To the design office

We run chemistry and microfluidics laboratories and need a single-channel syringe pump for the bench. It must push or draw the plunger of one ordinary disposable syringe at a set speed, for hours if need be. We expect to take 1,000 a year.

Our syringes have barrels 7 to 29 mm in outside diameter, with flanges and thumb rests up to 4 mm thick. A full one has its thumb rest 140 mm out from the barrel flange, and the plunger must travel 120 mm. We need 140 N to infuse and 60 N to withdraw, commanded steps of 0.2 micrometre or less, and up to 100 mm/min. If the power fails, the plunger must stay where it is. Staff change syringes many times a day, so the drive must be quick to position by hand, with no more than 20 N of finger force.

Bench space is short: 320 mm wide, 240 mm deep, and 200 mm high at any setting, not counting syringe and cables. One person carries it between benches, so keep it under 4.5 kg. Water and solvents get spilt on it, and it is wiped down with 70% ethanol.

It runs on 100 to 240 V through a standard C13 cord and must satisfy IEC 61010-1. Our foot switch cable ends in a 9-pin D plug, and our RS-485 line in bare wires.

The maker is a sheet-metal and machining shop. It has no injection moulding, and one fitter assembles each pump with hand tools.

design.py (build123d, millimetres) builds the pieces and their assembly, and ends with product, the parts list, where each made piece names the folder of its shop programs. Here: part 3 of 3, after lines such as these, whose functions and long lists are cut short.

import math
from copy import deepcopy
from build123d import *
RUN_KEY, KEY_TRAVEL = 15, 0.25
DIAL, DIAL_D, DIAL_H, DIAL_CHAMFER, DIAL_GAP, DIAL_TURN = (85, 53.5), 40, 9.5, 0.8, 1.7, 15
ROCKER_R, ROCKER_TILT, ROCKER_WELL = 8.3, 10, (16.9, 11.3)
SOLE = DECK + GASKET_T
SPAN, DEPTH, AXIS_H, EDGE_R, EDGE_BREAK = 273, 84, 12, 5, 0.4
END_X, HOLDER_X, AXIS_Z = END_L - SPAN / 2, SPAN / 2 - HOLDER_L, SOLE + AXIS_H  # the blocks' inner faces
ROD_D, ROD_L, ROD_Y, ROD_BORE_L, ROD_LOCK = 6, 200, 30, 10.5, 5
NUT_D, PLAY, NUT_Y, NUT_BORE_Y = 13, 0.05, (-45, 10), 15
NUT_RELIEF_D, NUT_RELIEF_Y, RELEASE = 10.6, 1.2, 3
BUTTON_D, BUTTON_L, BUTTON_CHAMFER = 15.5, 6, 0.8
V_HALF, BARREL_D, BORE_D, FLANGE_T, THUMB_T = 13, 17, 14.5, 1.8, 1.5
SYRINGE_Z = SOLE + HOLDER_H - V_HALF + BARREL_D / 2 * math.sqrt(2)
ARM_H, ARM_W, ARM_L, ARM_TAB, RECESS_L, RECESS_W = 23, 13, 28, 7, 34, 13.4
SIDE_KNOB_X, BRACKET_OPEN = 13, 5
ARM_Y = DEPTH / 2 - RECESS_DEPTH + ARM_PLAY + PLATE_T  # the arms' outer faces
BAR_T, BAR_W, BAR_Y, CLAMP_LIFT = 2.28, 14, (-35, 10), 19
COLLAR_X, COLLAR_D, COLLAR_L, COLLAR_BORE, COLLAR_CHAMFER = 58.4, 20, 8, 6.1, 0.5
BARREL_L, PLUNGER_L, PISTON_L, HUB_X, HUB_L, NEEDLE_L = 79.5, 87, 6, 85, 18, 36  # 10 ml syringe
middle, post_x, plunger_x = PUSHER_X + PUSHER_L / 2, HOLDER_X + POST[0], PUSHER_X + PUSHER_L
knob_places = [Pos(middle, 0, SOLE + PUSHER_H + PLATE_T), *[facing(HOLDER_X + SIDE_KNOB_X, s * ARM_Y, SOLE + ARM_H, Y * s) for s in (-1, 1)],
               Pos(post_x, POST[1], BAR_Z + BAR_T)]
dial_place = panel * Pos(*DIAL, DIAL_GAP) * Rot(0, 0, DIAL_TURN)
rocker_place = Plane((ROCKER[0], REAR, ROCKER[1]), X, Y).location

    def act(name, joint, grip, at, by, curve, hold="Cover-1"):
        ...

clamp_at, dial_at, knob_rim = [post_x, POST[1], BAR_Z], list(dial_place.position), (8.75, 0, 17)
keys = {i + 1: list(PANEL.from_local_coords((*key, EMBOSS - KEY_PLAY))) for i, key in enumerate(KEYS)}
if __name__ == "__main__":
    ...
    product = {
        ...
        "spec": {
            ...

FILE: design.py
            "mates": [["Syringe barrel-1", "luer male"], ["Needle hub-1", "luer female"], ["Motor bracket-1", "NEMA 17"]],
            "flows": [{"of": "water", "bar": 2, "in": [HOLDER_X + 50, 0, SYRINGE_Z], "out": [HOLDER_X + HUB_X + HUB_L + NEEDLE_L - 1, 0, SYRINGE_Z], "bore": 0.8}],
            "wetted": ["Syringe barrel-1", "Syringe piston-1", "Needle hub-1", "Needle-1"], "meets": ["water", "ethanol"], "range_c": [5, 40],
            "acts": [
                act("switch on", "rocker", "Rocker-1", rocker_place.position + (-6, 4.3, 0), ["Switch spring-1", ["Switch plunger-1", "Contact blade-1"]],
                    [[0, 3.1], [8.4, 2.1], [ROCKER_TILT, 0], [11.6, -0.3], [2 * ROCKER_TILT, -1.2]]),
                act("knob detent", "dial", "Dial-1", (dial_place * Pos(DIAL_D / 2, 0, DIAL_H / 2)).position, ["detent of the bought encoder"],
                    [[0, 3], [4.5, 12], [9, 3], [13.5, -6], [18, 3]]),
                act("loosen a retainer's knob", "plate knob", "Knob-1", knob_places[0].position + knob_rim, [["Knob-1", "Plunger plate-1"]],
                    [[0, 250], [15, 5], [360, 5]]),
                act("open a retainer", "bracket", "Flange bracket-1", (HOLDER_X + ARM_L, -ARM_Y - 5, SOLE + ARM_H),
                    [["Flange bracket-1", "Holder-1"]], [[0, 0.2], [-BRACKET_OPEN, 0.2]]),
                act("release the half nut", "button", "Button-1", (middle, NUT_Y[0] - BUTTON_L, AXIS_Z), ["Nut spring-1"],
                    [[0, 14.4], [RELEASE, 18]], "Pusher-1"),
                act("slide the released pusher", "pusher", "Pusher-1", (plunger_x, -DEPTH / 2 + 4, SYRINGE_Z),
                    [[f"Bush-{n + 1}", f"Guide rod-{n % 2 + 1}"] for n in range(4)], [[0, 0.45], [-2, 0.3], [-60, 0.3]]),  # a finger behind the block takes the button's force
                act("spring clamp", "clamp.slide", "Knob-4", knob_places[3].position + knob_rim, ["Clamp spring-1", ["Post seal-1", "Clamp post-1"]],
                    [[0, 12.2], [CLAMP_LIFT, 18.7]]),
                act("swing the clamp aside", "clamp.turn", "Knob-4", knob_places[3].position + knob_rim, ["friction of the coil's ends on their seats", ["Post seal-1", "Clamp post-1"]],
                    [[0, 17], [90, 15]]),
                act("lift the syringe out", "syringe", "Syringe barrel-1", (HOLDER_X + 72, -BARREL_D / 2, SYRINGE_Z), ["its weight"], [[0, 0.1], [45, 0.1]]),
                act("loosen the stop collar", "collar screw", "Collar screw-1", (COLLAR_X + COLLAR_L / 2, -ROD_Y - 9, AXIS_Z), ["hex key"],
                    [[0, 3000], [20, 5], [180, 5]]),
                act("set the stop collar", "collar", "Stop collar-1", (COLLAR_X, -ROD_Y - 7, AXIS_Z + 3), [["Stop collar-1", "Guide rod-1"]], [[-30, 0.1], [0, 0.1]]),
                act("key press", f"key {RUN_KEY}", f"Key stem-{RUN_KEY}", keys[RUN_KEY], ["dome of the bought switch", "embossed film"],
                    [[0, 0.9], [0.15, 3.8], [0.22, 3.5], [KEY_TRAVEL, 4.5]]),
            ],
        },
    }
